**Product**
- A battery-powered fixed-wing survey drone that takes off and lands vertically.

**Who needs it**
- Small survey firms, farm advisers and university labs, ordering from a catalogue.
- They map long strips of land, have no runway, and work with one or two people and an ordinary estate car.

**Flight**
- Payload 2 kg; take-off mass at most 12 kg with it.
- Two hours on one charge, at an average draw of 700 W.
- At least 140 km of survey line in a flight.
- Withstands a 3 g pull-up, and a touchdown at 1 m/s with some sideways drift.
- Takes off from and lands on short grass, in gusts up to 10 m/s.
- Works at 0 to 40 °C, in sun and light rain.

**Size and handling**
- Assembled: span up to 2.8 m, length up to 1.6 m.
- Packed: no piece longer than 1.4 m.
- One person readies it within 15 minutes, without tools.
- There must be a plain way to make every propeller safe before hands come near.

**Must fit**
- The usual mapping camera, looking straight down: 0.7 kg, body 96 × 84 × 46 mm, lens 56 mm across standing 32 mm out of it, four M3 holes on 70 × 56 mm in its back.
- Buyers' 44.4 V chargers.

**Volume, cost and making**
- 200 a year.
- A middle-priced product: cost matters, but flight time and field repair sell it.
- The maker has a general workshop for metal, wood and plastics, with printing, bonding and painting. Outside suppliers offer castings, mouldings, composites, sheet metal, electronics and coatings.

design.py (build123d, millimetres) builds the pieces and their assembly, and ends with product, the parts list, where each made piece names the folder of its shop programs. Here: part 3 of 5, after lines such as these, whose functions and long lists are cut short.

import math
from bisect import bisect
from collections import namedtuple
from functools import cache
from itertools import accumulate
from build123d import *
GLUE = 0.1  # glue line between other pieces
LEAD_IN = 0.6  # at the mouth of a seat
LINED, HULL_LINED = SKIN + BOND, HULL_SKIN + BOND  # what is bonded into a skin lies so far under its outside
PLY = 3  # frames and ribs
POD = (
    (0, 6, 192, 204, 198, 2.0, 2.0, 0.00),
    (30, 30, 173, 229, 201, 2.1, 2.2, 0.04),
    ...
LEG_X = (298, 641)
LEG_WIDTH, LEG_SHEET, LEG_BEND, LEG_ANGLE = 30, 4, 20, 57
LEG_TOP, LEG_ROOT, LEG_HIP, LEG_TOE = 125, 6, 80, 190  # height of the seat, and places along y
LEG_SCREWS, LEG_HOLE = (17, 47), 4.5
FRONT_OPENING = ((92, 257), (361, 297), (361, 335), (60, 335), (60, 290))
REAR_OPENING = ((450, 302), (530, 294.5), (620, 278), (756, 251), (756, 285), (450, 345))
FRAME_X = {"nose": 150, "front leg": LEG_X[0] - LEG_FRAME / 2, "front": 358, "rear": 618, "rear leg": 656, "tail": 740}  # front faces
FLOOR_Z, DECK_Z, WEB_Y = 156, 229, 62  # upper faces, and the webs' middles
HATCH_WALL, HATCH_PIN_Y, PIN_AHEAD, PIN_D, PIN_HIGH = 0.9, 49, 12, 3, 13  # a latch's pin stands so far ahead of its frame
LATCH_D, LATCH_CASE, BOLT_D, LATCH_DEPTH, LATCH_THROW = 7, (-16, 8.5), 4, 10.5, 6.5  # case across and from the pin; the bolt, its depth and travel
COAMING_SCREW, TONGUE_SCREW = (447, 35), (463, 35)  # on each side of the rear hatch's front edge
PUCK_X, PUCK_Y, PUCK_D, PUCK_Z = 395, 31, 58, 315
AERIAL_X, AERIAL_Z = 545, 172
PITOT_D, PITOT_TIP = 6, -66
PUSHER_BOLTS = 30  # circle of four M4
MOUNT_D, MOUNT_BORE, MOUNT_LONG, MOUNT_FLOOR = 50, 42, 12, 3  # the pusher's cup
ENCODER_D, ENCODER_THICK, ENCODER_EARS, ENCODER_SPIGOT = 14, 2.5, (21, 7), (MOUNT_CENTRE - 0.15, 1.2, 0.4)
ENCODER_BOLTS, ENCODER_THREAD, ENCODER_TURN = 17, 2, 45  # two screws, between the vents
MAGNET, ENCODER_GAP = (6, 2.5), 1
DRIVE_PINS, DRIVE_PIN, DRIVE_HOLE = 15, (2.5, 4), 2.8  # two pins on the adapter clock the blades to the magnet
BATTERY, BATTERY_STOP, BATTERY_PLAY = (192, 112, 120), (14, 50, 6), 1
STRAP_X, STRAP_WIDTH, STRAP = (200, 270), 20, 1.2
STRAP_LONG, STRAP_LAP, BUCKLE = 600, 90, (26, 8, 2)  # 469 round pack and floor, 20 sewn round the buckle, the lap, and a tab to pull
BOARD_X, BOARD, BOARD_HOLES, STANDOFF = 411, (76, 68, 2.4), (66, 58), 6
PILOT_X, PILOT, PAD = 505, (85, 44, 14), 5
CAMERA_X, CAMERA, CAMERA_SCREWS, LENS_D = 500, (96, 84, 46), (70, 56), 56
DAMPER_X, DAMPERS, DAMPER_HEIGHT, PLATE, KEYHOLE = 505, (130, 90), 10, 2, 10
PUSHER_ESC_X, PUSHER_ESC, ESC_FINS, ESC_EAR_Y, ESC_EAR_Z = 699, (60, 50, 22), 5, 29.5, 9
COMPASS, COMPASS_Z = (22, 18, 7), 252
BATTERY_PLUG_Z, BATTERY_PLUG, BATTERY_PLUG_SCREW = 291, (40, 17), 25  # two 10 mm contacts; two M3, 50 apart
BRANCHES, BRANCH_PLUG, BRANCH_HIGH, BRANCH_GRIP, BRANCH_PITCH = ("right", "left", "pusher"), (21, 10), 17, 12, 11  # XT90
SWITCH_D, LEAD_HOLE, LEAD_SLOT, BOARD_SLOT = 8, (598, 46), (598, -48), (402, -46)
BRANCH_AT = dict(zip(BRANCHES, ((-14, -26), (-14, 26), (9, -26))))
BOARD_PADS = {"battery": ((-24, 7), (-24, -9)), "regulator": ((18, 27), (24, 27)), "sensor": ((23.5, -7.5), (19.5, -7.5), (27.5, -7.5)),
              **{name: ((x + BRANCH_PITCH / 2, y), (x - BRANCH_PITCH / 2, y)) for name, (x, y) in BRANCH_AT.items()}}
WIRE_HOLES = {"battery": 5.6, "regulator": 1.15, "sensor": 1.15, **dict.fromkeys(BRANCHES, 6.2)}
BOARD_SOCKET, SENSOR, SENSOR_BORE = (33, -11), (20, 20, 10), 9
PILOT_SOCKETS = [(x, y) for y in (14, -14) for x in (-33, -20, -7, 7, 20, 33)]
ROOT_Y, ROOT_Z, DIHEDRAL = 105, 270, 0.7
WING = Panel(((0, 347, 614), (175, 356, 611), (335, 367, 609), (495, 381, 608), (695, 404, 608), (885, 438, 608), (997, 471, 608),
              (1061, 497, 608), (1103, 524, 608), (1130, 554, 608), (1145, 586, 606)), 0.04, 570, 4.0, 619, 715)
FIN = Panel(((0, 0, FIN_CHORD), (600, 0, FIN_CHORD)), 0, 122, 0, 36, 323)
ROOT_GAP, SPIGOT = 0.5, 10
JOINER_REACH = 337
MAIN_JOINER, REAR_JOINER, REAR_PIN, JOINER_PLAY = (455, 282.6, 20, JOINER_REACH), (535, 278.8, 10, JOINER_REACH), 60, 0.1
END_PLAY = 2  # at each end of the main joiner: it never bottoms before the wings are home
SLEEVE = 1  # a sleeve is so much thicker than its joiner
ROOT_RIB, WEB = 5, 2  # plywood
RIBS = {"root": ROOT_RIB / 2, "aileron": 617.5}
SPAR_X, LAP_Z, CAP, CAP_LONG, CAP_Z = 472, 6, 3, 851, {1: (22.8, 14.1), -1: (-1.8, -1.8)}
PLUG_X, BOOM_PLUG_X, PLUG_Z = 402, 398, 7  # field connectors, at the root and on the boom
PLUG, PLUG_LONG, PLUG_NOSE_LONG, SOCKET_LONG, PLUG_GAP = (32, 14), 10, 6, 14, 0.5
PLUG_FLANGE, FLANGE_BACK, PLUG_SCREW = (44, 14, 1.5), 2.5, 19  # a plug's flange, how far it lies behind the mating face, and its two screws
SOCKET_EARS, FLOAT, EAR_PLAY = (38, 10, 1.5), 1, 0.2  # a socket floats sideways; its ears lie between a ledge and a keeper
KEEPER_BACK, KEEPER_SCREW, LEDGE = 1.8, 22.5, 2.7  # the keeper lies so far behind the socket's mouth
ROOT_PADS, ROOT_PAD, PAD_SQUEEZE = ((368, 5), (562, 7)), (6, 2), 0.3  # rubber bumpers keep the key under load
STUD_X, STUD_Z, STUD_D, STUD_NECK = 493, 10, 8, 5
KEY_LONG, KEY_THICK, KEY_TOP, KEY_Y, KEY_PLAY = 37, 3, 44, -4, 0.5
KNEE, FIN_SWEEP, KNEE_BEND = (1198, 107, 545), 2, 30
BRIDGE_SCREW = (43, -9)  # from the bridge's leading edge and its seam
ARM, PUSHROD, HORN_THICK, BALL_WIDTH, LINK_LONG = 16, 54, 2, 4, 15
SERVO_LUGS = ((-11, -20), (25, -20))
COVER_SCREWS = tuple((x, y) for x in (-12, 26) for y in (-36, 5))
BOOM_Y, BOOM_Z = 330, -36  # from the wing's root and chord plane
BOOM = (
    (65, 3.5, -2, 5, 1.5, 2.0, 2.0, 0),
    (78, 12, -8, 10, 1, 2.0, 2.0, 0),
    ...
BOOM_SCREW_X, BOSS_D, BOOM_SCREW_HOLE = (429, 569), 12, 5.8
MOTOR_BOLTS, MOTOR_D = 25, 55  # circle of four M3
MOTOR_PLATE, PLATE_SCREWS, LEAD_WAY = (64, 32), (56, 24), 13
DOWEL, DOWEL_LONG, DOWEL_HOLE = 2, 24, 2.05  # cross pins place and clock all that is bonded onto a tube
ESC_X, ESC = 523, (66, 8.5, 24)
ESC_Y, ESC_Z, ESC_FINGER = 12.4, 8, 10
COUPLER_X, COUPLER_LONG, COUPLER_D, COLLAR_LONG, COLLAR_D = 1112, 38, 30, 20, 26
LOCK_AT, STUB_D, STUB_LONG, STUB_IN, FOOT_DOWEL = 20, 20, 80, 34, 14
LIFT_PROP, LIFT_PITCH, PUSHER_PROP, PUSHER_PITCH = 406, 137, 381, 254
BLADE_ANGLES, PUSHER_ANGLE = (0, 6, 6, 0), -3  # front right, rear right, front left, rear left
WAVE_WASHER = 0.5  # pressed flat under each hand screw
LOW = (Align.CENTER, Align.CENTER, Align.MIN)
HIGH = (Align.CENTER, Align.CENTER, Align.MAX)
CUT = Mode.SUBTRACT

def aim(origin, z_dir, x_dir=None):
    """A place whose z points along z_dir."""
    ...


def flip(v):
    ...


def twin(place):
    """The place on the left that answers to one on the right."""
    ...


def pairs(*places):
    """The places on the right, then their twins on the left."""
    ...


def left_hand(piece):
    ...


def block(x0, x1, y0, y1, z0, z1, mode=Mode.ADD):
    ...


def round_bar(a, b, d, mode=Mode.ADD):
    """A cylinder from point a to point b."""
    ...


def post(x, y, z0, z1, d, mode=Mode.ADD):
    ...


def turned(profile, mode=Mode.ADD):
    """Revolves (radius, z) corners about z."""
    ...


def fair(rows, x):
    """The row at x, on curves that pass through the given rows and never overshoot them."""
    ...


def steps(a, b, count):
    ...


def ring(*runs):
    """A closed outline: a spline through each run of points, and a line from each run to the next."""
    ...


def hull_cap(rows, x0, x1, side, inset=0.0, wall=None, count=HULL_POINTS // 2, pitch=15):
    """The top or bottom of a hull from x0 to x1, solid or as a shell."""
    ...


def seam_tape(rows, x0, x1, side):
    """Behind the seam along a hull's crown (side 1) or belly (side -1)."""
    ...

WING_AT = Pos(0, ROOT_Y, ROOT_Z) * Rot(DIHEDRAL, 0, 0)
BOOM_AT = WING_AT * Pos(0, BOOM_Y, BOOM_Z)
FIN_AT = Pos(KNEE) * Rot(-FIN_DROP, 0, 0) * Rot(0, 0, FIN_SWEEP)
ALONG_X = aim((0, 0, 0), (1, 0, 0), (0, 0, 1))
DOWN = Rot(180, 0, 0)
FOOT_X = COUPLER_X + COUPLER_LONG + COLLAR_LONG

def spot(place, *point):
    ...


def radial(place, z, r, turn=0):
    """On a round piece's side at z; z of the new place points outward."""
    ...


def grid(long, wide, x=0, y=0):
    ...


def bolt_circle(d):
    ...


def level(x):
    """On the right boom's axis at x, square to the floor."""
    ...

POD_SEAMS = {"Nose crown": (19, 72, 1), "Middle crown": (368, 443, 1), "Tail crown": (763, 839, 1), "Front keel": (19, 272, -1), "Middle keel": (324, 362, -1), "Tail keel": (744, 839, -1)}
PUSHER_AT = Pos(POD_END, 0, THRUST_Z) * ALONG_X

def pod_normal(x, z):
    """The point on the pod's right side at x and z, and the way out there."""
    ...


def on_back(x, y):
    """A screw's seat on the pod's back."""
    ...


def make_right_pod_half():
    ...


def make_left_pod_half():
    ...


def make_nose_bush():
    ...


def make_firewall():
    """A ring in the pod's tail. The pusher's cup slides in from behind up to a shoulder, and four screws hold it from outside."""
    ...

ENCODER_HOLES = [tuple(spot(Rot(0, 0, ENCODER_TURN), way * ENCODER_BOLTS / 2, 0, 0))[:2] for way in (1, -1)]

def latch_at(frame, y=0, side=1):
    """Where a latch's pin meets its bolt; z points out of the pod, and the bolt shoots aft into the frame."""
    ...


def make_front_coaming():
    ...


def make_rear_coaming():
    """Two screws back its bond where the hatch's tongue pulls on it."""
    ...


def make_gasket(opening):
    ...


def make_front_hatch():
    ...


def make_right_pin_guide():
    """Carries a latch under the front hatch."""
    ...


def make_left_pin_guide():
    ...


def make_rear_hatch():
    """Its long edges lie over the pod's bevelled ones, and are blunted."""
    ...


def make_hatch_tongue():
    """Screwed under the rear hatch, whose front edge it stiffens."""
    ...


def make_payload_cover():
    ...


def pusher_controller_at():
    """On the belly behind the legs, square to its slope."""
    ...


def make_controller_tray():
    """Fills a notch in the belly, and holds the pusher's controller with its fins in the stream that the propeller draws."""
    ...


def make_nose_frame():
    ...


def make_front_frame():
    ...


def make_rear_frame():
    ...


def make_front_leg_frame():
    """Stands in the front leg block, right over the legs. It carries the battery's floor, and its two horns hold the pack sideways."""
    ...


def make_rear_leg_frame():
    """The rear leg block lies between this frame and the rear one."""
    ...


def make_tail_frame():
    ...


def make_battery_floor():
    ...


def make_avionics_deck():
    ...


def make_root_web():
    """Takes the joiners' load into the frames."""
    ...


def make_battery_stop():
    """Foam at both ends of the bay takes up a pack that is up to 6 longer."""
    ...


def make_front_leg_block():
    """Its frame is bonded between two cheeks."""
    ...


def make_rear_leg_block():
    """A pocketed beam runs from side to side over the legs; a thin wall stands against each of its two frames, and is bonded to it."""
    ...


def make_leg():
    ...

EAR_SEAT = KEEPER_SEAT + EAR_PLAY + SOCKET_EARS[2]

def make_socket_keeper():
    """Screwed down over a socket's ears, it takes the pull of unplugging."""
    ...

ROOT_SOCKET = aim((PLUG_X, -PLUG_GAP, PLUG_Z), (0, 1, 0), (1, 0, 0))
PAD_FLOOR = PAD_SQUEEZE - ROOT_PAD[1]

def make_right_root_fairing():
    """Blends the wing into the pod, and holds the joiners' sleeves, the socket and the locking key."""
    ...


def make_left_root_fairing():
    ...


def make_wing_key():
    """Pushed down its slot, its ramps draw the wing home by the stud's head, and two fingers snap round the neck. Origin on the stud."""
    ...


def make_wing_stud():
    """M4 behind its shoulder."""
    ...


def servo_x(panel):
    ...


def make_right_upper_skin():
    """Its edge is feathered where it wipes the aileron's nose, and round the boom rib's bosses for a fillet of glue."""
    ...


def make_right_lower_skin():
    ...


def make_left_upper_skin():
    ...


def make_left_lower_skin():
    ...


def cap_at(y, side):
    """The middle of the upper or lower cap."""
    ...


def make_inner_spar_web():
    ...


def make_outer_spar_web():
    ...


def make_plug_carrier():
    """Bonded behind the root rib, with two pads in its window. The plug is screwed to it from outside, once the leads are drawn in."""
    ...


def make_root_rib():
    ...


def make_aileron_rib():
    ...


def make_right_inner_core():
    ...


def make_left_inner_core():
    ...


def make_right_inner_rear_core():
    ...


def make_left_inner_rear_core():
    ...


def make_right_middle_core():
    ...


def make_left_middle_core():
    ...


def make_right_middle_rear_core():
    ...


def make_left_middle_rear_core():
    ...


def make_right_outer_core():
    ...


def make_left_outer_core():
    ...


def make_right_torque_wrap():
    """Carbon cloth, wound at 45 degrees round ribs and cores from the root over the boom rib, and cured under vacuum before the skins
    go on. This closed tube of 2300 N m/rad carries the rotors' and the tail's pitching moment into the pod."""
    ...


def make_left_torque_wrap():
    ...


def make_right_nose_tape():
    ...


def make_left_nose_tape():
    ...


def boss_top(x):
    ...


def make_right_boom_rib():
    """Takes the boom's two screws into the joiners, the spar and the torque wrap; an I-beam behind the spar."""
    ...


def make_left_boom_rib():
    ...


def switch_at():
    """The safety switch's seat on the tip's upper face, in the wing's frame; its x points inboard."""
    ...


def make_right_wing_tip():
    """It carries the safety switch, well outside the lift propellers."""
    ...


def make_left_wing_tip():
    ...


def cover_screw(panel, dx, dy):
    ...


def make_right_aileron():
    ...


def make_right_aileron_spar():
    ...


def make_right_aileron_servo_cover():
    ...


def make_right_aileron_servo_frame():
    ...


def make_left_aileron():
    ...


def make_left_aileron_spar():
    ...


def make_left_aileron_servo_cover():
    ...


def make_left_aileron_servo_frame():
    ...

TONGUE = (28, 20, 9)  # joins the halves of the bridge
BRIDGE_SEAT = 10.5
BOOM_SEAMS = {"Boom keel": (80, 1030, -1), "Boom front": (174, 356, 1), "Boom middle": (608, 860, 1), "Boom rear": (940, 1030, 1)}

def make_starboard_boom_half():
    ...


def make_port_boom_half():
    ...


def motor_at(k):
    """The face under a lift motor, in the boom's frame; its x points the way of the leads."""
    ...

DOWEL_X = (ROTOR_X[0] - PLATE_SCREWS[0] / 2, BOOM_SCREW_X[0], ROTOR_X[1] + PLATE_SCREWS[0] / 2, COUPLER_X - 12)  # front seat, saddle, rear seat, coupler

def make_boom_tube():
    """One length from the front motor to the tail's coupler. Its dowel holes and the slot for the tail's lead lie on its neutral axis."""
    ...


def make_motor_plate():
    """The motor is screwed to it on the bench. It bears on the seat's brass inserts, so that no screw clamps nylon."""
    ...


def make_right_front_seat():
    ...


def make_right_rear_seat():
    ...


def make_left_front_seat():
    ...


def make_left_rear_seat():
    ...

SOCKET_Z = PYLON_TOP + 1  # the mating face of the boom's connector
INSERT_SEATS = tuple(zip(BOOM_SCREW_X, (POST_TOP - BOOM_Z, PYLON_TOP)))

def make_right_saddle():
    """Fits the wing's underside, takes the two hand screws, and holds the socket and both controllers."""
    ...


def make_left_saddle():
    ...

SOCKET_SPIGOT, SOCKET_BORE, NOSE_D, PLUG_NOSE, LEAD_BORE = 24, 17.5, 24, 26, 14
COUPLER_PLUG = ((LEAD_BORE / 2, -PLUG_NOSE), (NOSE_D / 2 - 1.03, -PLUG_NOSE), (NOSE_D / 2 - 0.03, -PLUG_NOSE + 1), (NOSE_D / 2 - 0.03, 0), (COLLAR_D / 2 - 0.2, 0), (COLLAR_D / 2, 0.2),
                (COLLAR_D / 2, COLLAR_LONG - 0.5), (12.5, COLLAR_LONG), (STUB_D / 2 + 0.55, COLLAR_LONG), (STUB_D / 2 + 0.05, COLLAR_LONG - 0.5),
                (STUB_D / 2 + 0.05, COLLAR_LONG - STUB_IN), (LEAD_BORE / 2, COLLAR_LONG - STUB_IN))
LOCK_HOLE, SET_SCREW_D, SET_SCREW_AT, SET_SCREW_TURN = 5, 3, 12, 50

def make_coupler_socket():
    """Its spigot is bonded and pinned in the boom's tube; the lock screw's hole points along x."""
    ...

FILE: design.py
def make_coupler_plug():
    """The lock screw draws its nose against the socket's wall; a screw in the collar keys it to the tail's stub tube."""
    turn = math.radians(SET_SCREW_TURN)
    with BuildPart() as plug:
        turned(COUPLER_PLUG)
        round_bar((0, 0, LOCK_AT - COUPLER_LONG), (20, 0, LOCK_AT - COUPLER_LONG), LOCK_SCREW.d, CUT)
        round_bar((0, 0, SET_SCREW_AT), (20 * math.cos(turn), 20 * math.sin(turn), SET_SCREW_AT), SET_SCREW_D, CUT)
    return plug.part


# hand screws: thread, length under the head, length of the thread, head across and high
HandScrew = namedtuple("HandScrew", "d long thread head high")

BOOM_SCREW, BRIDGE_HAND_SCREW, LOCK_SCREW = HandScrew(5, 32, 14, 12, 7), HandScrew(4, 14, 10, 7, 9), HandScrew(4, 8.5, 6.5, 8, 4)
THUMB_SCREW = HandScrew(3, 7, 5.5, 10, 16)  # holds the camera's plate


def hand_screw_profile(s):
    r, head = s.d / 2, s.head / 2
    return [(0, -s.long), (r - 0.5, -s.long), (r, 0.5 - s.long), (r, 0), (head, 0), (head, s.high - 0.6), (head - 0.6, s.high), (0, s.high)]


def hand_screw(s):
    with BuildPart() as screw:
        turned(hand_screw_profile(s))
    return screw.part


def make_boom_screw():
    return hand_screw(BOOM_SCREW)


def make_bridge_screw():
    return hand_screw(BRIDGE_HAND_SCREW)


def make_lock_screw():
    return hand_screw(LOCK_SCREW)


def make_thumb_screw():
    return hand_screw(THUMB_SCREW)


# ---------------------------------------------------------------- small flat pieces
PROP_SCREWS, PROP_PILOT, HUB_D, HUB_HIGH = 12, 4, 22, 6


def make_prop_plate():
    with BuildPart() as plate:
        with BuildSketch() as flat:
            Circle(HUB_D / 2 - 0.5)
            Circle(PROP_PILOT / 2 + 0.1, mode=CUT)
            with Locations((0, PROP_SCREWS / 2), (0, -PROP_SCREWS / 2)):
                Circle(1.6, mode=CUT)
        extrude(flat.sketch, amount=PLATE)
    return plate.part


def make_camera_plate():
    """Its keyholes go up over the four thumb screws, which stay in their dampers; it slides forward, and they are tightened."""
    screws = grid(*DAMPERS, DAMPER_X - CAMERA_X)
    with BuildPart() as plate:
        with BuildSketch() as flat:
            with Locations(*[(DAMPER_X - CAMERA_X, way * DAMPERS[1] / 2) for way in (1, -1)]):
                Rectangle(DAMPERS[0], 9)
            with Locations(*[(way * CAMERA_SCREWS[0] / 2, 0) for way in (1, -1)]):
                Rectangle(11, DAMPERS[1])
            with Locations(*[(x - KEYHOLE / 2, y) for x, y in screws]):
                SlotCenterToCenter(KEYHOLE, THUMB_SCREW.head + 6)
                SlotCenterToCenter(KEYHOLE, THUMB_SCREW.d + 0.3, mode=CUT)
            with Locations(*[(x - KEYHOLE, y) for x, y in screws]):
                Circle(THUMB_SCREW.head / 2 + 0.5, mode=CUT)
            with Locations(*grid(*CAMERA_SCREWS)):
                Circle(1.7, mode=CUT)
        extrude(flat.sketch, amount=PLATE)
    return plate.part


def make_damper_pad():
    """Under the autopilot."""
    with BuildPart() as pad:
        with BuildSketch() as flat:
            RectangleRounded(14, 12, 2)
        extrude(flat.sketch, amount=PAD)
    return pad.part


@cache
def make_right_puck_base():
    """Levels a GNSS antenna on the pod's back."""
    with BuildPart() as base:
        post(PUCK_X, PUCK_Y, PUCK_Z - 16, PUCK_Z, PUCK_D - 8)
        add(hull_cap(POD, PUCK_X - 32, PUCK_X + 32, 1, -GLUE), mode=CUT)
        post(PUCK_X, PUCK_Y, PUCK_Z - 16, PUCK_Z, PUCK_D - 26, CUT)
    return base.part


def make_left_puck_base():
    return left_hand(make_right_puck_base())


def make_power_board():
    with BuildPart() as board:
        with BuildSketch() as flat:
            Rectangle(*BOARD[:2])
            with Locations(*grid(*BOARD_HOLES)):
                Circle(1.6, mode=CUT)
            for name, places in BOARD_PADS.items():
                with Locations(*places):
                    Circle(WIRE_HOLES[name] / 2, mode=CUT)
        extrude(flat.sketch, amount=BOARD[2])
    return board.part


# ---------------------------------------------------------------- bought: fasteners
SCREW_HEADS = {"ISO4762": {2: (3.8, 2), 3: (5.5, 3), 4: (7, 4)}, "ISO7380": {3: (5.7, 1.65), 4: (7.6, 2.2)}, "TAPPING": {2.2: (4.2, 1.83)}}
NUTS = {2: (4, 1.6, 2.2), 3: (5.5, 2.4, 4), 4: (7, 3.2, 5), 8: (13, 6.8, 9.2)}  # across flats, hexagon's height, height in all
WASHERS = {3: (7, 3.2, 0.5), 4: (9, 4.3, 0.8), 5: (10, 5.3, 1), 8: (16, 8.4, 1.6)}  # outside, bore, thickness


def make_screw(standard, d, long):
    head, high = SCREW_HEADS[standard][d]
    top = {"ISO4762": [(head / 2, 0.9 * high), (0.45 * head, high)], "ISO7380": [(head / 2, 0.15 * high), (0.42 * head, 0.55 * high), (0.2 * head, high)],
           "TAPPING": [(head / 2, 0.58 * high), (head / 3, high)]}[standard]
    tip = [(0.2, -long), (d / 2, 0.8 * d - long)] if standard == "TAPPING" else [(0.38 * d, -long), (d / 2, 0.12 * d - long)]
    with BuildPart() as screw:
        turned([(0, -long), *tip, (d / 2, 0), (head / 2, 0), *top, (0, high)])
        with BuildSketch(Plane.XY.offset(high)) as drive:
            RegularPolygon(d * (0.4 if standard == "ISO4762" else 0.3), 6, major_radius=False)
        extrude(drive.sketch, amount=-0.55 * high, mode=CUT)
    return screw.part


def make_nut(d, plain=False):
    flats, hexagon, high = NUTS[d]
    high = hexagon if plain else high
    with BuildPart() as nut:
        with BuildSketch() as flat:
            RegularPolygon(flats / 2, 6, major_radius=False)
        extrude(flat.sketch, amount=hexagon)
        post(0, 0, 0, high, 0.9 * flats)
        post(0, 0, 0, high, d, CUT)
    return nut.part


def make_tube(outside, bore, long):
    """From z = 0 up; a rod if it has no bore."""
    with BuildPart() as tube:
        post(0, 0, 0, long, outside)
        if bore:
            post(0, 0, 0, long, bore, CUT)
    return tube.part


def make_washer(d, wave=False):
    outside, bore, thick = WASHERS[d]
    return make_tube(outside, bore, WAVE_WASHER if wave else thick)


def make_joiner(outside, long):
    """A carbon tube with both ends chamfered."""
    with BuildPart() as tube:
        add(make_tube(outside, outside - 2, long))
        chamfer([face.outer_wire().edge() for face in tube.faces().filter_by(Axis.Z)], LEAD_IN)
    return tube.part


def make_spar_cap():
    with BuildPart() as cap:
        Box(CAP, CAP, CAP_LONG, align=LOW)
    return cap.part


def make_insert(d, long):
    with BuildPart() as insert:
        post(0, 0, -long, 0, d + 1)
        post(0, 0, -long, 0, d, CUT)
    return insert.part


def make_pushrod():
    with BuildPart() as rod:
        post(0, 0, 0, -ROD_LONG, 2)
    return rod.part


def make_standoff():
    with BuildPart() as standoff:
        with BuildSketch() as flat:
            RegularPolygon(2.75, 6, major_radius=False)
        extrude(flat.sketch, amount=STANDOFF)
        post(0, 0, -8, 0, 3)
        post(0, 0, 1, STANDOFF, 3, CUT)
    return standoff.part


def make_bumper():
    """Sticks on at z = 0."""
    with BuildPart() as bumper:
        Cone(ROOT_PAD[0] / 2 - 0.5, ROOT_PAD[0] / 2, ROOT_PAD[1], align=HIGH)
    return bumper.part


def make_damper():
    """A rubber bobbin with an M3 stud above and a tapped hole below."""
    with BuildPart() as damper:
        turned([(0, -DAMPER_HEIGHT), (5, -DAMPER_HEIGHT), (5, -8.5), (4, -5), (5, -1.5), (5, 0), (1.5, 0), (1.5, 8), (0, 8)])
        post(0, 0, -DAMPER_HEIGHT, 5 - DAMPER_HEIGHT, 3, CUT)
    return damper.part


# ---------------------------------------------------------------- bought: outrunners, their insides
# base across and thick, bolt circle and thread, stator across, from and to, teeth, ring across, top of the bell, bearings' bore, outside and width
Motor = namedtuple("Motor", "base_d base circle thread stator_d low high teeth ring_d top bore bearing_d bearing")
LIFT = Motor(50, 4.5, MOTOR_BOLTS, 3, 48, 6, 14, 18, MOTOR_D, 22, 6, 13, 5)
PUSHER = Motor(49, 6, PUSHER_BOLTS, 4, 41, 8, 35, 12, 49, 44, 8, 16, 5)
ADAPTER_HIGH, PUSHER_HUB = 18, 11
ADAPTER_END = ADAPTER_HIGH + PUSHER_HUB + 12.5
MAGNET_AT = ENCODER_SPIGOT[1] + ENCODER_GAP - MOUNT_FLOOR  # its free face, from the motor's foot


def bearing_places(m):
    return [1, m.high + 1 - m.bearing]


def make_motor_base(m):
    with BuildPart() as base:
        post(0, 0, 0, m.base, m.base_d)
        post(0, 0, 0, m.high + 1, m.bearing_d + 3)
        post(0, 0, 0, m.high + 1, m.bearing_d - 2, CUT)
        post(0, 0, 0, 1 + m.bearing, m.bearing_d, CUT)
        post(0, 0, m.high + 1 - m.bearing, m.high + 1, m.bearing_d, CUT)
        for x, y in bolt_circle(m.circle):
            post(x, y, 0, m.base, m.thread, CUT)
        with PolarLocations(m.base_d / 2 - 6.5, 3, 90, 270):
            Box(5, 12, 20, mode=CUT)
        if m is LIFT:
            block(17, 24.5, -5.4, 5.4, -2.8, 1)  # the leads' outlet
    return base.part


def make_motor_stator(m):
    with BuildPart() as stator:
        with BuildSketch(Plane.XY.offset(m.low)) as flat:
            Circle(m.stator_d / 2)
            with PolarLocations(m.stator_d / 2 - 4, m.teeth):
                Rectangle(11, 1.2, mode=CUT)
            Circle(m.bearing_d / 2 + 1.5, mode=CUT)
        extrude(flat.sketch, amount=m.high - m.low)
    return stator.part


def make_motor_bearing(m):
    return make_tube(m.bearing_d, m.bore + 0.04, m.bearing)


def make_motor_ring(m):
    """The steel ring with its magnets."""
    poles = m.teeth * 7 // 6 // 2 * 2
    with BuildPart() as rotor:
        post(0, 0, m.base + 0.6, m.high + 0.5, m.ring_d)
        post(0, 0, m.base, m.low, m.ring_d - 2.4, CUT)
        post(0, 0, m.base, m.high + 1, m.stator_d + 0.8, CUT)
        with PolarLocations(m.stator_d / 2 + 0.8, poles):
            Box(2.4, 1.4, 100, mode=CUT)
    return rotor.part


def bell(m):
    """The spoked bell, with the shaft and its circlip."""
    r, rim, shaft = m.ring_d / 2, m.high + 0.5, m.bore / 2
    turned([(0, 0.1), (shaft + 1, 0.1), (shaft + 1, 0.9), (shaft, 0.9), (shaft, m.high + 1.1), (shaft + 1.2, m.high + 1.1), (shaft + 1.2, m.high + 2),
            (r - 1.4, m.high + 2), (r - 1.4, rim), (r, rim), (r, m.high + 4.5), (r - 3, m.high + 6), (HUB_D / 2 + 2, m.top), (0, m.top)])
    with Locations((0, 0, m.high + 1.5)), PolarLocations(r - 8.5, 6, 30):
        Cylinder(3, 12, align=LOW, mode=CUT)


def make_lift_bell():
    with BuildPart() as part:
        bell(LIFT)
        post(0, 0, LIFT.top, LIFT.top + HUB_HIGH + 1.5, PROP_PILOT)
        for y in (PROP_SCREWS / 2, -PROP_SCREWS / 2):
            post(0, y, LIFT.top - 5.5, LIFT.top, 3, CUT)
    return part.part


def make_pusher_bell():
    with BuildPart() as part:
        bell(PUSHER)
        post(0, 0, MAGNET_AT, MAGNET_AT + MAGNET[1], MAGNET[0] + GLUE, CUT)  # the shaft is of non-magnetic stainless steel, and comes with this pocket
    return part.part


def make_pusher_magnet():
    with BuildPart() as magnet:
        post(0, 0, 0, MAGNET[1], MAGNET[0])
    return magnet.part


def make_pusher_encoder():
    """Its ears bear on z = 0; the chip lies in the face of its spigot, and the lead leaves its back."""
    (spigot, high, lead_in), (long, wide) = ENCODER_SPIGOT, ENCODER_EARS
    with BuildPart() as encoder:
        with BuildSketch() as flange:
            Circle(ENCODER_D / 2)
            SlotOverall(long, wide)
            with GridLocations(ENCODER_BOLTS, 0, 2, 1):
                Circle(ENCODER_THREAD / 2 + 0.2, mode=CUT)
        extrude(flange.sketch, amount=-ENCODER_THICK)
        post(0, 0, 0, high, spigot)
        chamfer(encoder.edges().group_by(Axis.Z)[-1], lead_in)
    return encoder.part


def make_pusher_adapter():
    with BuildPart() as adapter:
        turned([(0, 0), (11, 0), (11, 3), (7, 5), (7, ADAPTER_HIGH - 6), (12, ADAPTER_HIGH - 4), (12, ADAPTER_HIGH), (4, ADAPTER_HIGH),
                (4, ADAPTER_END), (0, ADAPTER_END)])
        for y in (DRIVE_PINS / 2, -DRIVE_PINS / 2):
            post(0, y, ADAPTER_HIGH, ADAPTER_HIGH + DRIVE_PIN[1], DRIVE_PIN[0])
    return adapter.part


# ---------------------------------------------------------------- bought: propellers; rows are share of the radius, chord, thickness, steepest angle
LIFT_BLADE = ((0.04, 14, 5, 0), (0.14, 24, 4.4, 12), (0.3, 44, 3.6, 21), (0.5, 40, 2.8, 30), (0.75, 29, 2, 30), (0.92, 20, 1.5, 30), (1, 11, 1, 30))
PUSHER_BLADE = ((0.04, 11, 8, 25), (0.14, 15, 6.5, 38), (0.3, 27, 4.6, 38), (0.5, 33, 3.4, 38), (0.75, 27, 2.3, 38), (0.92, 17, 1.5, 38), (1, 7, 1, 38))


def blade(rows, across_d, pitch, high):
    """Along y, for a propeller that turns anticlockwise about z and pulls toward z."""
    sections = []
    for share in steps(rows[0][0], 1, 14):
        r, (chord, thick, steepest) = share * across_d / 2, fair(rows, share)
        angle = min(math.degrees(math.atan(pitch / (2 * math.pi * r))), steepest)
        place = Pos(0, r, high / 2) * Rot(0, angle, 0)
        point = lambda t: spot(place, chord * (0.1 + 0.5 * math.cos(t)), 0, thick / 2 * math.sin(t) * (1 - 0.35 * math.cos(t)))
        sections.append(ring([point(t) for t in steps(0.3, 2 * math.pi - 0.3, 12)]))
    return Solid.make_loft(sections)


def propeller(rows, across_d, pitch, high, holes):
    with BuildPart() as prop:
        post(0, 0, 0, high, HUB_D)
        with PolarLocations(0, 2):
            add(blade(rows, across_d, pitch, high))
        for y, d in holes:
            post(0, y, -1, high + 1, d, CUT)
    return prop.part


@cache
def make_anticlockwise_propeller():
    return propeller(LIFT_BLADE, LIFT_PROP, LIFT_PITCH, HUB_HIGH, [(0, PROP_PILOT + 0.05), (PROP_SCREWS / 2, 3.1), (-PROP_SCREWS / 2, 3.1)])


def make_clockwise_propeller():
    return left_hand(make_anticlockwise_propeller())


def make_pusher_propeller():
    return left_hand(propeller(PUSHER_BLADE, PUSHER_PROP, PUSHER_PITCH, PUSHER_HUB, [(0, 8.05), (DRIVE_PINS / 2, DRIVE_HOLE), (-DRIVE_PINS / 2, DRIVE_HOLE)]))


# ---------------------------------------------------------------- bought: servos and ball links; z is the output's axis
ROD_GRIP = 6
ROD_LONG = PUSHROD - 2 * (LINK_LONG - ROD_GRIP)


def make_servo():
    with BuildPart() as case:
        block(-8, 22, -5, 5, -36.5, -3.5)
        fillet(case.edges().filter_by(Axis.Y), 1.5)
        for x, z in SERVO_LUGS:
            block(x - 3, x + 3, -1, 1, z - 4, z + 4)
            round_bar((x, -1, z), (x, 1, z), 2.4, CUT)
        post(0, 0, -9, -3.5, 6.06, CUT)
    return case.part


def make_servo_arm():
    """The 25-tooth output with its arm, which points along x."""
    with BuildPart() as arm:
        with BuildSketch() as flat:
            with Locations((ARM / 2, 0)):
                SlotCenterToCenter(ARM, 5.5)
            Circle(4)
            with Locations((ARM, 0)):
                Circle(1.05, mode=CUT)
        extrude(flat.sketch, amount=HORN_THICK / 2, both=True)
        post(0, 0, -8.9, 0, 6)
        post(0, 0, 0, 2.2, 4.5)
    return arm.part


def make_link_ball():
    with BuildPart() as ball:
        Sphere(2.4)
        Cylinder(1.6, BALL_WIDTH)
        Box(6, 6, BALL_WIDTH, mode=Mode.INTERSECT)
        Cylinder(1.02, 6, mode=CUT)
    return ball.part


def make_link_eye():
    with BuildPart() as eye:
        Cylinder(3.7, 2.6)
        block(0, 7, -1.7, 1.7, -1.3, 1.3)
        round_bar((6, 0, 0), (LINK_LONG, 0, 0), 4.2)
        round_bar((LINK_LONG - ROD_GRIP - 1.5, 0, 0), (LINK_LONG, 0, 0), 2, CUT)
        Sphere(2.43, mode=CUT)
    return eye.part


# ---------------------------------------------------------------- bought: supply, avionics and connectors
def case(size, radius, sockets=()):
    """A housing that stands on z = 0; sockets as (x, y, z, long, wide, high)."""
    with BuildSketch() as flat:
        RectangleRounded(size[0], size[1], radius)
    extrude(flat.sketch, amount=size[2])
    for *centre, long, wide, high in sockets:
        with Locations(tuple(centre)):
            Box(long, wide, high, mode=CUT)


def make_battery():
    with BuildPart() as pack:
        Box(*BATTERY, align=LOW)
        fillet(pack.edges().filter_by(Axis.X), 6)
        block(-29, -11, -16, 16, BATTERY[2], BATTERY[2] + 12)  # the leads' outlet
    return pack.part


def make_battery_strap():
    """Round the battery and under its floor; its tail is drawn through the buckle and laid back on itself."""
    top, buckle_y = BATTERY[2] + STRAP, STRAP_LAP / 2
    with BuildPart() as strap:
        with BuildSketch(Plane.YZ) as loop:
            with Locations((0, -PLY)):
                Rectangle(BATTERY[1] + 0.04, BATTERY[2] + PLY, align=(Align.CENTER, Align.MIN))
            inside = fillet(loop.vertices().group_by(Axis.Y)[-1], 6).face()
            offset(amount=STRAP)
            add(inside, mode=CUT)
        extrude(loop.sketch, amount=STRAP_WIDTH / 2, both=True)
        block(-STRAP_WIDTH / 2, STRAP_WIDTH / 2, buckle_y - STRAP_LAP, buckle_y, top, top + STRAP)
        with Locations((0, buckle_y, top)):
            Box(*BUCKLE, align=LOW)
    return strap.part


def make_plug(size, long, nose):
    """Its body lies above z = 0, and its keyed, tapered nose points down."""
    with BuildPart() as plug:
        case((*size, long), 1)
        with BuildSketch() as flat:
            Trapezoid(size[0] - 4, size[1] - 4, 75)
        extrude(flat.sketch, amount=-nose)
        chamfer(plug.faces().sort_by(Axis.Z)[0].edges(), FLOAT + 0.2)
    return plug.part


def make_socket(size, long, nose):
    """Its mouth is at z = 0, and its body lies below."""
    with BuildPart() as socket:
        with Locations((0, 0, -long)):
            Box(*size, long, align=LOW)
        fillet(socket.edges().filter_by(Axis.Z), 1)
        Box(size[0] - 3.9, size[1] - 3.9, nose + 0.5, align=HIGH, mode=CUT)
    return socket.part


def make_field_plug():
    with BuildPart() as plug:
        add(make_plug(PLUG, PLUG_LONG, PLUG_NOSE_LONG))
        with BuildSketch(Plane.XY.offset(FLANGE_BACK)) as flange:
            RectangleRounded(*PLUG_FLANGE[:2], 2)
            with Locations((PLUG_SCREW, 0), (-PLUG_SCREW, 0)):
                Circle(1.2, mode=CUT)
        extrude(flange.sketch, amount=PLUG_FLANGE[2])
    return plug.part


def make_field_socket():
    """For a floating mount: an ear at each end, and a funnel that finds the plug."""
    with BuildPart() as socket:
        add(make_socket(PLUG, SOCKET_LONG, PLUG_NOSE_LONG))
        chamfer(socket.faces().sort_by(Axis.Z)[-1].inner_wires()[0].edges(), FLOAT)
        with BuildSketch(Plane.XY.offset(-EAR_SEAT)) as ears:
            RectangleRounded(*SOCKET_EARS[:2], 1)
            Rectangle(PLUG[0] - 2, PLUG[1], mode=CUT)
        extrude(ears.sketch, amount=SOCKET_EARS[2])
    return socket.part


SOCKET_FLANGE = (-3 - PLY, -6.5 - PLY)  # behind the frame


def make_battery_socket():
    with BuildPart() as socket:
        add(make_socket(BATTERY_PLUG, 24, 12))
        with BuildSketch(Plane.XY.offset(SOCKET_FLANGE[1])) as flange:
            RectangleRounded(2 * BATTERY_PLUG_SCREW + 9, BATTERY_PLUG[1] + 3, 4)
            Rectangle(BATTERY_PLUG[0] - 2, BATTERY_PLUG[1] - 2, mode=CUT)
            with Locations((BATTERY_PLUG_SCREW, 0), (-BATTERY_PLUG_SCREW, 0)):
                Circle(1.5, mode=CUT)
        extrude(flange.sketch, amount=SOCKET_FLANGE[0] - SOCKET_FLANGE[1])
    return socket.part


def make_branch_socket():
    """Stands on the power board, with its two pins soldered in."""
    with BuildPart() as socket:
        add(make_socket(BRANCH_PLUG, BRANCH_HIGH, 9))
        for x in (BRANCH_PITCH / 2, -BRANCH_PITCH / 2):
            post(x, 0, -BRANCH_HIGH - 4, -BRANCH_HIGH, 6)
    return socket.part


TAIL_CONTACTS = ((10, 2), (7, 4), (4, 6))  # three concentric steps, across and deep: they mate at any angle


def make_tail_plug():
    with BuildPart() as plug:
        post(0, 0, 0, 6.5, LEAD_BORE - GLUE)
        for d, deep in TAIL_CONTACTS:
            post(0, 0, -deep, 0, d)
    return plug.part


def make_tail_socket():
    with BuildPart() as socket:
        post(0, 0, -16, -PLUG_GAP, SOCKET_BORE - GLUE)
        for d, deep in TAIL_CONTACTS:
            post(0, 0, -deep - PLUG_GAP, 0, d + 0.4, CUT)
    return socket.part


def make_latch_case():
    """Of a sprung hatch latch; origin where its pin meets its bolt."""
    x0, x1 = LATCH_CASE
    with BuildPart() as barrel:
        round_bar((x0, 0, 0), (x1, 0, 0), LATCH_D)
        round_bar((x0 + 1, 0, 0), (x1, 0, 0), BOLT_D + 0.1, CUT)
        with BuildSketch() as slot:
            with Locations((-LATCH_THROW / 2, 0)):
                Rectangle(LATCH_THROW + PIN_D, PIN_D + 0.1)
        extrude(slot.sketch, amount=LATCH_D, mode=CUT)
    return barrel.part


def make_hatch_pin():
    """The latch's bolt with the pin that draws it, which is also the hatch's handle."""
    tip = PIN_AHEAD + PLY + 0.5
    with BuildPart() as pin:
        round_bar((-4, 0, 0), (tip, 0, 0), BOLT_D)
        chamfer(pin.faces().sort_by(Axis.X)[-1].edges(), 0.5)
        post(0, 0, 0, LATCH_DEPTH + PIN_HIGH, PIN_D)
        fillet(pin.faces().sort_by(Axis.Z)[-1].edges(), 0.8)
    return pin.part


def make_lift_controller():
    """Its fins look along y."""
    long, thick, high = ESC
    with BuildPart() as esc:
        with BuildSketch(Plane.XZ) as flat:
            RectangleRounded(long, high, 3)
        extrude(flat.sketch, amount=-thick)
        for z in steps(-8, 8, 4):
            block(-long / 2 + 4, long / 2 - 4, thick - 1.8, thick, z - 1, z + 1, CUT)
    return esc.part


RADIO, REGULATOR, AIRSPEED = (40, 66, 14), (46, 22, 12), (24, 18, 9)
RADIO_AT, REGULATOR_AT, AIRSPEED_Z = (590, -5), (505, 42), 236
NIPPLE, NIPPLE_Y = 7, 8  # for the hoses


def make_pusher_controller():
    """Potted; its fins stand below z = 0, and it hangs on two ears."""
    long, wide, high = PUSHER_ESC
    with BuildPart() as esc:
        with Locations((0, 0, -ESC_FINS)):
            Box(long, wide, high, align=LOW)
        for y in steps(-21, 21, 7):
            block(-long / 2, long / 2, y - 2, y + 2, -ESC_FINS, 1, CUT)
        block(-4, 4, -ESC_EAR_Y - 3.5, ESC_EAR_Y + 3.5, ESC_EAR_Z, ESC_EAR_Z + 2)
        for y in (ESC_EAR_Y, -ESC_EAR_Y):
            post(0, y, 0, high, 2.4, CUT)
    return esc.part


def make_autopilot():
    with BuildPart() as pilot:
        case(PILOT, 5, [(x, y, PILOT[2], 10, 4, 6) for x, y in PILOT_SOCKETS])
    return pilot.part


def make_module(size):
    """Radio, regulator and compass."""
    with BuildPart() as module:
        case(size, 2, [(0, 0, size[2], 9, 4, 5)])
    return module.part


def make_current_sensor():
    """A ring round the battery's plus lead."""
    with BuildPart() as sensor:
        case(SENSOR, 4)
        post(0, 0, 0, SENSOR[2], SENSOR_BORE, CUT)
    return sensor.part


def make_airspeed_sensor():
    with BuildPart() as sensor:
        case(AIRSPEED, 2)
        for x in (NIPPLE_Y, -NIPPLE_Y):
            post(x, 0, AIRSPEED[2], AIRSPEED[2] + NIPPLE, 2)
    return sensor.part


def make_safety_switch():
    with BuildPart() as switch:
        turned([(0, -12), (SWITCH_D / 2, -12), (SWITCH_D / 2, 0), (5.5, 0), (5.5, 1.5), (3, 1.5), (3, 3), (0, 3)])
    return switch.part


def make_camera():
    """Hangs under z = 0 and looks down."""
    with BuildPart() as camera:
        Box(*CAMERA, align=HIGH)
        fillet(camera.edges().filter_by(Axis.Z), 6)
        post(0, 0, -CAMERA[2] - 32, -CAMERA[2], LENS_D)
        post(0, 0, -CAMERA[2] - 32, -CAMERA[2] - 29, LENS_D - 10, CUT)
        for x, y in grid(*CAMERA_SCREWS):
            post(x, y, -6, 0, 3, CUT)
    return camera.part


def make_gnss_puck():
    r = PUCK_D / 2
    with BuildPart() as puck:
        with BuildSketch(Plane.XZ) as half:
            with BuildLine():
                Polyline((0, 13), (0, 0), (r - 2, 0), (r, 2), (r, 4))
                Spline((r, 4), (r - 8, 10.5), (0, 13), tangents=((0, 1), (-1, 0)))
            make_face()
        revolve(half.sketch, Axis.Z)
    return puck.part


def make_pitot():
    # along z from its tip; two nipples at its rear
    r, long = PITOT_D / 2, 34 - PITOT_TIP
    with BuildPart() as probe:
        turned([(0.7, 0), (1.8, 0.6), (r, 4), (r, long), (0, long), (0, 8), (0.7, 8)])
        for x in (-1.6, 1.6):
            post(x, 0, long, long + NIPPLE, 2)
    return probe.part


SMA, SMA_PITCH, JACK_LONG, JACK_NUT = 6.35, 0.706, 9, 1.8


def make_aerial_jack():
    """SMA bulkhead jack, 1/4-36; z = 0 is the pod's outside."""
    with BuildPart() as jack:
        turned([(0, -8), (2.5, -8), (2.5, -3), (5, -3), (5, -HULL_LINED - 0.03), (SMA / 2, -HULL_LINED - 0.03), (SMA / 2, JACK_LONG), (0, JACK_LONG)])
    return jack.part


def make_jack_nut():
    with BuildPart() as nut:
        with BuildSketch() as flat:
            RegularPolygon(4, 6, major_radius=False)
            Circle(SMA / 2, mode=CUT)
        extrude(flat.sketch, amount=JACK_NUT)
    return nut.part


def aerial_at():
    point, out = pod_normal(AERIAL_X, AERIAL_Z)
    return aim(flip(point), flip(out), flip(out).cross(Vector(0, 0, 1)))


def make_aerial():
    """Screws onto the jack; from its knuckle the rod hangs plumb."""
    knuckle = Vector(0, 0, 38)
    plumb = spot(aerial_at().inverse(), *(spot(aerial_at(), *knuckle) - Vector(0, 0, 1))) - knuckle
    with BuildPart() as aerial:
        post(0, 0, JACK_NUT + 0.3, knuckle.Z, 9)
        with Locations(knuckle):
            Sphere(5.2)
        with Locations(aim(knuckle, plumb)):
            Cone(4.4, 2.4, 104, align=LOW)
        post(0, 0, 0, JACK_LONG + 0.5, SMA, CUT)
    return aerial.part


# ---------------------------------------------------------------- where the pieces lie; of each pair the right one comes first
def along_y(point):
    return aim(point, (0, 1, 0), (1, 0, 0))


PANELS = {"aileron": (WING, WING_AT), "ruddervator": (FIN, FIN_AT)}


def on_panels(places):
    """Places on the right wing, the right fin, the left wing and the left fin."""
    return pairs(*[frame_at * place for panel, frame_at in PANELS.values() for place in places(panel)])


def link_pins(p, y):
    """The pushrod's two pins, at y from the plane of arm and horn."""
    return [along_y((x, p.servo_y + y, p.hinge_z - ARM)) for x in (servo_x(p), p.hinge_x)]


BALL_Y = (HORN_THICK + BALL_WIDTH) / 2
SERVOS = on_panels(lambda p: [along_y((servo_x(p), p.servo_y, p.hinge_z))])
SERVO_ARMS = on_panels(lambda p: [along_y((servo_x(p), p.servo_y, p.hinge_z)) * Rot(0, 0, 90)])
HORNS = on_panels(lambda p: [Pos(p.hinge_x, p.servo_y, p.hinge_z)])
HINGE_RODS = on_panels(lambda p: [along_y((p.hinge_x, p.flap_y + 4, p.hinge_z))])
BALLS = on_panels(lambda p: link_pins(p, BALL_Y))
EYES = on_panels(lambda p: [pin * Rot(0, 0, turn) for pin, turn in zip(link_pins(p, BALL_Y), (0, 180))])
PUSHRODS = on_panels(lambda p: [link_pins(p, BALL_Y)[1] * Pos(ROD_GRIP - LINK_LONG, 0, 0) * ALONG_X])
LINK_SCREWS = on_panels(lambda p: link_pins(p, HORN_THICK / 2 + BALL_WIDTH))
LINK_NUTS = on_panels(lambda p: [pin * DOWN for pin in link_pins(p, -HORN_THICK / 2)])
SERVO_SCREWS = on_panels(lambda p: [Pos(servo_x(p) + x, p.servo_y + y, p.hinge_z - 1) * DOWN for x, y in SERVO_LUGS])
COVER_SCREW_PLACES = on_panels(lambda p: [Pos(cover_screw(p, *s)) * DOWN for s in COVER_SCREWS])

MOTORS = pairs(*[BOOM_AT * motor_at(k) for k in (0, 1)])
ROTORS = [motor * Rot(0, 0, turn) for motor, turn in zip(MOTORS, BLADE_ANGLES)]
PUSHER_HUB_AT = PUSHER_AT * Pos(0, 0, PUSHER.top + ADAPTER_HIGH + PUSHER_HUB) * Rot(0, 0, PUSHER_ANGLE)
COUPLERS = [aim((COUPLER_X, side * BOOM_AT.position.Y, BOOM_AT.position.Z), (1, 0, 0), (0, -1, 0)) for side in (1, -1)]
COLLARS = [place * Pos(0, 0, COUPLER_LONG) for place in COUPLERS]
BOOM_TUBES = [level(0), twin(level(0)) * DOWN]
DOWELS = pairs(*[level(x) * along_y((0, -DOWEL_LONG / 2, 0)) for x in (*DOWEL_X, FOOT_X + FOOT_DOWEL)])
LATCHES = [*pairs(latch_at("front", HATCH_PIN_Y)), latch_at("tail"), latch_at("rear", 0, -1)]
LEGS = [Pos(x, 0, 0) * Rot(0, 0, turn) for x in LEG_X for turn in (0, 180)]
LEG_HOLES = [leg * Pos(0, y, LEG_TOP) * DOWN for leg in LEGS for y in LEG_SCREWS]
FIELD_SOCKETS = pairs(WING_AT * ROOT_SOCKET) + pairs(BOOM_AT * Pos(BOOM_PLUG_X, 0, SOCKET_Z))
KEEPER_SCREWS = [socket * Pos(x, 0, -KEEPER_BACK) for socket in FIELD_SOCKETS for x in (KEEPER_SCREW, -KEEPER_SCREW)]
PLUG_SCREWS = [socket * Pos(x, 0, PLUG_GAP + FLANGE_BACK) * DOWN for socket in FIELD_SOCKETS for x in (PLUG_SCREW, -PLUG_SCREW)]
BUMPERS = pairs(*[WING_AT * along_y((x, PAD_FLOOR, z)) * DOWN for x, z in ROOT_PADS])
STUDS = pairs(WING_AT * along_y((STUD_X, 0, STUD_Z)) * DOWN)
BATTERY_PLUG_AT = aim((FRAME_X["front"] - 3, 0, BATTERY_PLUG_Z), (-1, 0, 0), (0, 1, 0))
CONTROLLERS = [boom * Pos(ESC_X, 0, ESC_Z) * Rot(turn, 0, 0) * Pos(0, ESC_Y, 0) for boom in pairs(BOOM_AT) for turn in (0, 180)]
SWITCH_AT = WING_AT * switch_at() * Pos(0, 0, GLUE)
BOARD_AT = Pos(BOARD_X, 0, DECK_Z - PLY - STANDOFF) * DOWN  # under the deck, with its parts toward the payload cover
SENSOR_AT = BOARD_AT * Pos(BOARD_PADS["battery"][0]) * DOWN
STANDOFFS = [Pos(x, y, DECK_Z - PLY) * DOWN for x, y in grid(*BOARD_HOLES, BOARD_X)]
BATTERY_STOPS = [aim((x, side * y, FLOOR_Z + 35), (way, 0, 0), (0, 1, 0)) for x, y, way in ((FRAME_X["front"], 29, -1), (FRAME_X["nose"] + PLY, 48, 1)) for side in (1, -1)]
COMPASS_AT = aim((FRAME_X["rear"] + PLY, 0, COMPASS_Z), (1, 0, 0), (0, 1, 0))
PLATE_Z = DECK_Z - PLY - DAMPER_HEIGHT - PLATE
BRIDGE_AT = Pos(KNEE[0] + BRIDGE_SCREW[0], BRIDGE_SCREW[1], KNEE[2])
SPAR_WEBS = pairs(WING_AT * Pos(SPAR_X, 0, 0) * Rot(0, 0, 90))
CAPS = pairs(*[WING_AT * aim(cap_at(0.3, side), cap_at(CAP_LONG, side) - cap_at(0, side), (1, 0, 0)) for side in (1, -1)])
BOSS_TOPS = pairs(*[WING_AT * Pos(x, BOOM_Y, boss_top(x)) for x in BOOM_SCREW_X])
MOTOR_SCREWS = [motor * Pos(x, y, -PLATE) * DOWN for motor in MOTORS for x, y in bolt_circle(MOTOR_BOLTS)]
PLATE_HOLES = [motor * Pos(x, y, 0) for motor in MOTORS for x, y in grid(*PLATE_SCREWS)]
PUSHER_SCREWS = [PUSHER_AT * Pos(x, y, -MOUNT_FLOOR) * DOWN for x, y in bolt_circle(PUSHER_BOLTS)]
ENCODER_AT = PUSHER_AT * Pos(0, 0, -MOUNT_FLOOR) * Rot(0, 0, ENCODER_TURN)

ENCODER_SCREWS = [PUSHER_AT * Pos(x, y, -MOUNT_FLOOR - ENCODER_THICK) * DOWN for x, y in ENCODER_HOLES]
ESC_SCREWS = [pusher_controller_at() * Pos(0, y, ESC_EAR_Z + 2) for y in (ESC_EAR_Y, -ESC_EAR_Y)]
BACK_SCREWS = [*pairs(on_back(*COAMING_SCREW)), *pairs(on_back(*TONGUE_SCREW))]
THUMB_SCREWS = [Pos(x, y, PLATE_Z) * DOWN for x, y in grid(*DAMPERS, DAMPER_X)]
BRANCH_PLUGS = [BOARD_AT * Pos(x, y, BOARD[2] + BRANCH_HIGH) for x, y in BRANCH_AT.values()]
MAIN_LONG, POD_SLEEVE = 2 * (ROOT_Y + JOINER_REACH - END_PLAY), 2 * (ROOT_Y - 2 * ROOT_GAP)


def make_sleeve(joiner, long):
    return make_tube(joiner[2] + SLEEVE, joiner[2] + JOINER_PLAY, long)


def joiner_at(joiner, y):
    return along_y((joiner[0], y, joiner[1]))


LOCKS = [radial(place, LOCK_AT, COUPLER_D / 2) for place in COUPLERS]

if __name__ == "__main__":
    def copies(piece, places, lift=0):
        return [place * Pos(0, 0, lift) * piece for place in places]

    assembly = Compound(children=[
        make_right_pod_half(),  # Right pod half-1
        make_left_pod_half(),  # Left pod half-1
        make_nose_bush(),  # Nose bush-1
        make_firewall(),  # Firewall-1
        seam_tape(POD, *POD_SEAMS["Nose crown"]),  # Nose crown tape-1
        seam_tape(POD, *POD_SEAMS["Middle crown"]),  # Middle crown tape-1
        seam_tape(POD, *POD_SEAMS["Tail crown"]),  # Tail crown tape-1
        seam_tape(POD, *POD_SEAMS["Front keel"]),  # Front keel tape-1
        seam_tape(POD, *POD_SEAMS["Middle keel"]),  # Middle keel tape-1
        seam_tape(POD, *POD_SEAMS["Tail keel"]),  # Tail keel tape-1
        make_front_coaming(),  # Front coaming-1
        make_rear_coaming(),  # Rear coaming-1
        make_gasket(FRONT_OPENING),  # Front gasket-1
        make_gasket(REAR_OPENING),  # Rear gasket-1
        make_front_hatch(),  # Front hatch-1
        make_right_pin_guide(),  # Right pin guide-1
        make_left_pin_guide(),  # Left pin guide-1
        make_rear_hatch(),  # Rear hatch-1
        make_hatch_tongue(),  # Hatch tongue-1
        make_payload_cover(),  # Payload cover-1
        *copies(make_latch_case(), LATCHES),  # Latch case
        *copies(make_hatch_pin(), LATCHES),  # Hatch pin
        Pos(FRAME_X["nose"], 0, 0) * make_nose_frame(),  # Nose frame-1
        Pos(FRAME_X["front"], 0, 0) * make_front_frame(),  # Front frame-1
        Pos(FRAME_X["rear"], 0, 0) * make_rear_frame(),  # Rear frame-1
        Pos(FRAME_X["tail"], 0, 0) * make_tail_frame(),  # Tail frame-1
        Pos(FRAME_X["front leg"], 0, 0) * make_front_leg_frame(),  # Front leg frame-1
        Pos(FRAME_X["rear leg"], 0, 0) * make_rear_leg_frame(),  # Rear leg frame-1
        Pos(0, 0, FLOOR_Z) * make_battery_floor(),  # Battery floor-1
        Pos(0, 0, DECK_Z) * make_avionics_deck(),  # Avionics deck-1
        make_controller_tray(),  # Controller tray-1
        *copies(make_root_web(), pairs(Pos(0, WEB_Y, 0))),  # Root web
        *copies(make_battery_stop(), BATTERY_STOPS),  # Battery stop
        make_front_leg_block(),  # Front leg block-1
        make_rear_leg_block(),  # Rear leg block-1
        *copies(make_leg(), LEGS),  # Leg
        *copies(make_insert(4, 8), [*LEG_HOLES, BRIDGE_AT * Pos(0, 0, TONGUE[2] / 2)]),  # M4 insert
        *copies(make_screw("ISO7380", 4, 12), [hole * Pos(0, 0, LEG_SHEET) for hole in LEG_HOLES]),  # Leg screw
        WING_AT * make_right_root_fairing(),  # Right root fairing-1
        twin(WING_AT) * make_left_root_fairing(),  # Left root fairing-1
        *copies(make_bumper(), BUMPERS),  # Root bumper
        joiner_at(MAIN_JOINER, -POD_SLEEVE / 2) * make_sleeve(MAIN_JOINER, POD_SLEEVE),  # Centre sleeve-1
        joiner_at(REAR_JOINER, -POD_SLEEVE / 2) * make_sleeve(REAR_JOINER, POD_SLEEVE),  # Rear sleeve-1
        joiner_at(MAIN_JOINER, -MAIN_LONG / 2) * make_joiner(MAIN_JOINER[2], MAIN_LONG),  # Main joiner-1
        *copies(make_wing_key(), pairs(WING_AT * Pos(STUD_X, KEY_Y, STUD_Z))),  # Wing key
        *copies(make_field_socket(), FIELD_SOCKETS),  # Field socket
        *copies(make_socket_keeper(), FIELD_SOCKETS, -KEEPER_BACK),  # Socket keeper
        *copies(make_field_plug(), FIELD_SOCKETS, PLUG_GAP),  # Field plug
        *copies(make_plug_carrier(), FIELD_SOCKETS[:2], PLUG_GAP),  # Plug carrier
        *copies(make_screw("TAPPING", 2.2, 6.5), KEEPER_SCREWS),  # Keeper screw
        *copies(make_screw("TAPPING", 2.2, 6.5), PLUG_SCREWS),  # Plug screw

        WING_AT * make_right_upper_skin(),  # Right upper skin-1
        WING_AT * make_right_lower_skin(),  # Right lower skin-1
        twin(WING_AT) * make_left_upper_skin(),  # Left upper skin-1
        twin(WING_AT) * make_left_lower_skin(),  # Left lower skin-1
        WING_AT * make_right_nose_tape(),  # Right nose tape-1
        twin(WING_AT) * make_left_nose_tape(),  # Left nose tape-1
        WING_AT * make_right_torque_wrap(),  # Right torque wrap-1
        twin(WING_AT) * make_left_torque_wrap(),  # Left torque wrap-1
        WING_AT * make_right_inner_core(),  # Right inner core-1
        WING_AT * make_right_inner_rear_core(),  # Right inner rear core-1
        WING_AT * make_right_middle_core(),  # Right middle core-1
        WING_AT * make_right_middle_rear_core(),  # Right middle rear core-1
        WING_AT * make_right_outer_core(),  # Right outer core-1
        twin(WING_AT) * make_left_inner_core(),  # Left inner core-1
        twin(WING_AT) * make_left_inner_rear_core(),  # Left inner rear core-1
        twin(WING_AT) * make_left_middle_core(),  # Left middle core-1
        twin(WING_AT) * make_left_middle_rear_core(),  # Left middle rear core-1
        twin(WING_AT) * make_left_outer_core(),  # Left outer core-1
        WING_AT * make_right_wing_tip(),  # Right wing tip-1
        twin(WING_AT) * make_left_wing_tip(),  # Left wing tip-1
        *copies(make_root_rib(), pairs(WING_AT * Pos(0, RIBS["root"], 0))),  # Root rib
        *copies(make_aileron_rib(), pairs(WING_AT * Pos(0, RIBS["aileron"], 0))),  # Aileron rib
        WING_AT * make_right_boom_rib(),  # Right boom rib-1
        twin(WING_AT) * make_left_boom_rib(),  # Left boom rib-1
        *copies(make_sleeve(MAIN_JOINER, MAIN_JOINER[3]), pairs(joiner_at(MAIN_JOINER, ROOT_Y))),  # Main sleeve
        *copies(make_joiner(REAR_JOINER[2], REAR_PIN + REAR_JOINER[3]), pairs(joiner_at(REAR_JOINER, ROOT_Y - REAR_PIN))),  # Rear joiner
        *copies(make_inner_spar_web(), SPAR_WEBS),  # Inner spar web
        *copies(make_outer_spar_web(), SPAR_WEBS),  # Outer spar web
        *copies(make_spar_cap(), CAPS),  # Spar cap
        *copies(make_wing_stud(), STUDS),  # Wing stud
        *copies(make_washer(4), [stud * DOWN for stud in STUDS], ROOT_RIB),  # Stud washer
        *copies(make_nut(4), [stud * DOWN for stud in STUDS], ROOT_RIB + WASHERS[4][2]),  # Stud nut
        WING_AT * make_right_aileron(),  # Right aileron-1
        WING_AT * make_right_aileron_spar(),  # Right aileron spar-1
        WING_AT * make_right_aileron_servo_frame(),  # Right aileron servo frame-1
        WING_AT * make_right_aileron_servo_cover(),  # Right aileron servo cover-1
        twin(WING_AT) * make_left_aileron(),  # Left aileron-1
        twin(WING_AT) * make_left_aileron_spar(),  # Left aileron spar-1
        twin(WING_AT) * make_left_aileron_servo_frame(),  # Left aileron servo frame-1
        twin(WING_AT) * make_left_aileron_servo_cover(),  # Left aileron servo cover-1

        *copies(make_starboard_boom_half(), pairs(BOOM_AT)),  # Starboard boom half
        *copies(make_port_boom_half(), pairs(BOOM_AT)),  # Port boom half
        *copies(seam_tape(BOOM, *BOOM_SEAMS["Boom keel"]), pairs(BOOM_AT)),  # Boom keel tape
        *copies(seam_tape(BOOM, *BOOM_SEAMS["Boom front"]), pairs(BOOM_AT)),  # Boom front tape
        *copies(seam_tape(BOOM, *BOOM_SEAMS["Boom middle"]), pairs(BOOM_AT)),  # Boom middle tape
        *copies(seam_tape(BOOM, *BOOM_SEAMS["Boom rear"]), pairs(BOOM_AT)),  # Boom rear tape
        BOOM_AT * make_right_front_seat(),  # Right front seat-1
        BOOM_AT * make_right_rear_seat(),  # Right rear seat-1
        BOOM_AT * make_right_saddle(),  # Right saddle-1
        twin(BOOM_AT) * make_left_front_seat(),  # Left front seat-1
        twin(BOOM_AT) * make_left_rear_seat(),  # Left rear seat-1
        twin(BOOM_AT) * make_left_saddle(),  # Left saddle-1
        *copies(make_boom_tube(), BOOM_TUBES),  # Boom tube
        *copies(make_tube(DOWEL, 0, DOWEL_LONG), DOWELS),  # Dowel
        *copies(make_insert(5, 8), pairs(*[BOOM_AT * Pos(x, 0, z) for x, z in INSERT_SEATS])),  # M5 insert
        *copies(make_washer(5, wave=True), BOSS_TOPS),  # Boom washer
        *copies(make_boom_screw(), BOSS_TOPS, WAVE_WASHER),  # Boom screw
        *copies(make_lift_controller(), CONTROLLERS),  # Lift controller
        *copies(make_motor_base(LIFT), MOTORS),  # Lift motor base
        *copies(make_motor_stator(LIFT), MOTORS),  # Lift motor stator
        *copies(make_motor_bearing(LIFT), [motor * Pos(0, 0, z) for motor in MOTORS for z in bearing_places(LIFT)]),  # Lift motor bearing
        *copies(make_motor_ring(LIFT), ROTORS),  # Lift motor ring
        *copies(make_lift_bell(), ROTORS),  # Lift motor bell
        *copies(make_motor_plate(), MOTORS),  # Motor plate
        *copies(make_screw("ISO7380", 3, 6), MOTOR_SCREWS),  # Motor screw
        *copies(make_insert(3, 4), PLATE_HOLES, -PLATE),  # M3 insert
        *copies(make_screw("ISO7380", 3, 6), PLATE_HOLES),  # Plate screw
        *copies(make_anticlockwise_propeller(), [ROTORS[k] * Pos(0, 0, LIFT.top) for k in (0, 3)]),  # Anticlockwise propeller
        *copies(make_clockwise_propeller(), [ROTORS[k] * Pos(0, 0, LIFT.top) for k in (1, 2)]),  # Clockwise propeller
        *copies(make_prop_plate(), [rotor * Pos(0, 0, LIFT.top + HUB_HIGH) for rotor in ROTORS]),  # Prop plate
        *copies(make_screw("ISO7380", 3, 12), [rotor * Pos(0, y * PROP_SCREWS / 2, LIFT.top + HUB_HIGH + PLATE) for rotor in ROTORS for y in (1, -1)]),  # Prop screw

        *copies(make_coupler_socket(), COUPLERS),  # Coupler socket
        *copies(make_coupler_plug(), COLLARS),  # Coupler plug
        *copies(make_washer(4, wave=True), [*LOCKS, BRIDGE_AT * Pos(0, 0, BRIDGE_SEAT)]),  # Tail washer
        *copies(make_lock_screw(), LOCKS, WAVE_WASHER),  # Lock screw
        *copies(make_screw("ISO7380", SET_SCREW_D, 6), [radial(place, SET_SCREW_AT, COLLAR_D / 2, SET_SCREW_TURN) for place in COLLARS]),  # Collar screw
        *copies(make_tail_socket(), COLLARS, -PLUG_NOSE),  # Tail socket
        *copies(make_tail_plug(), COLLARS, -PLUG_NOSE),  # Tail plug
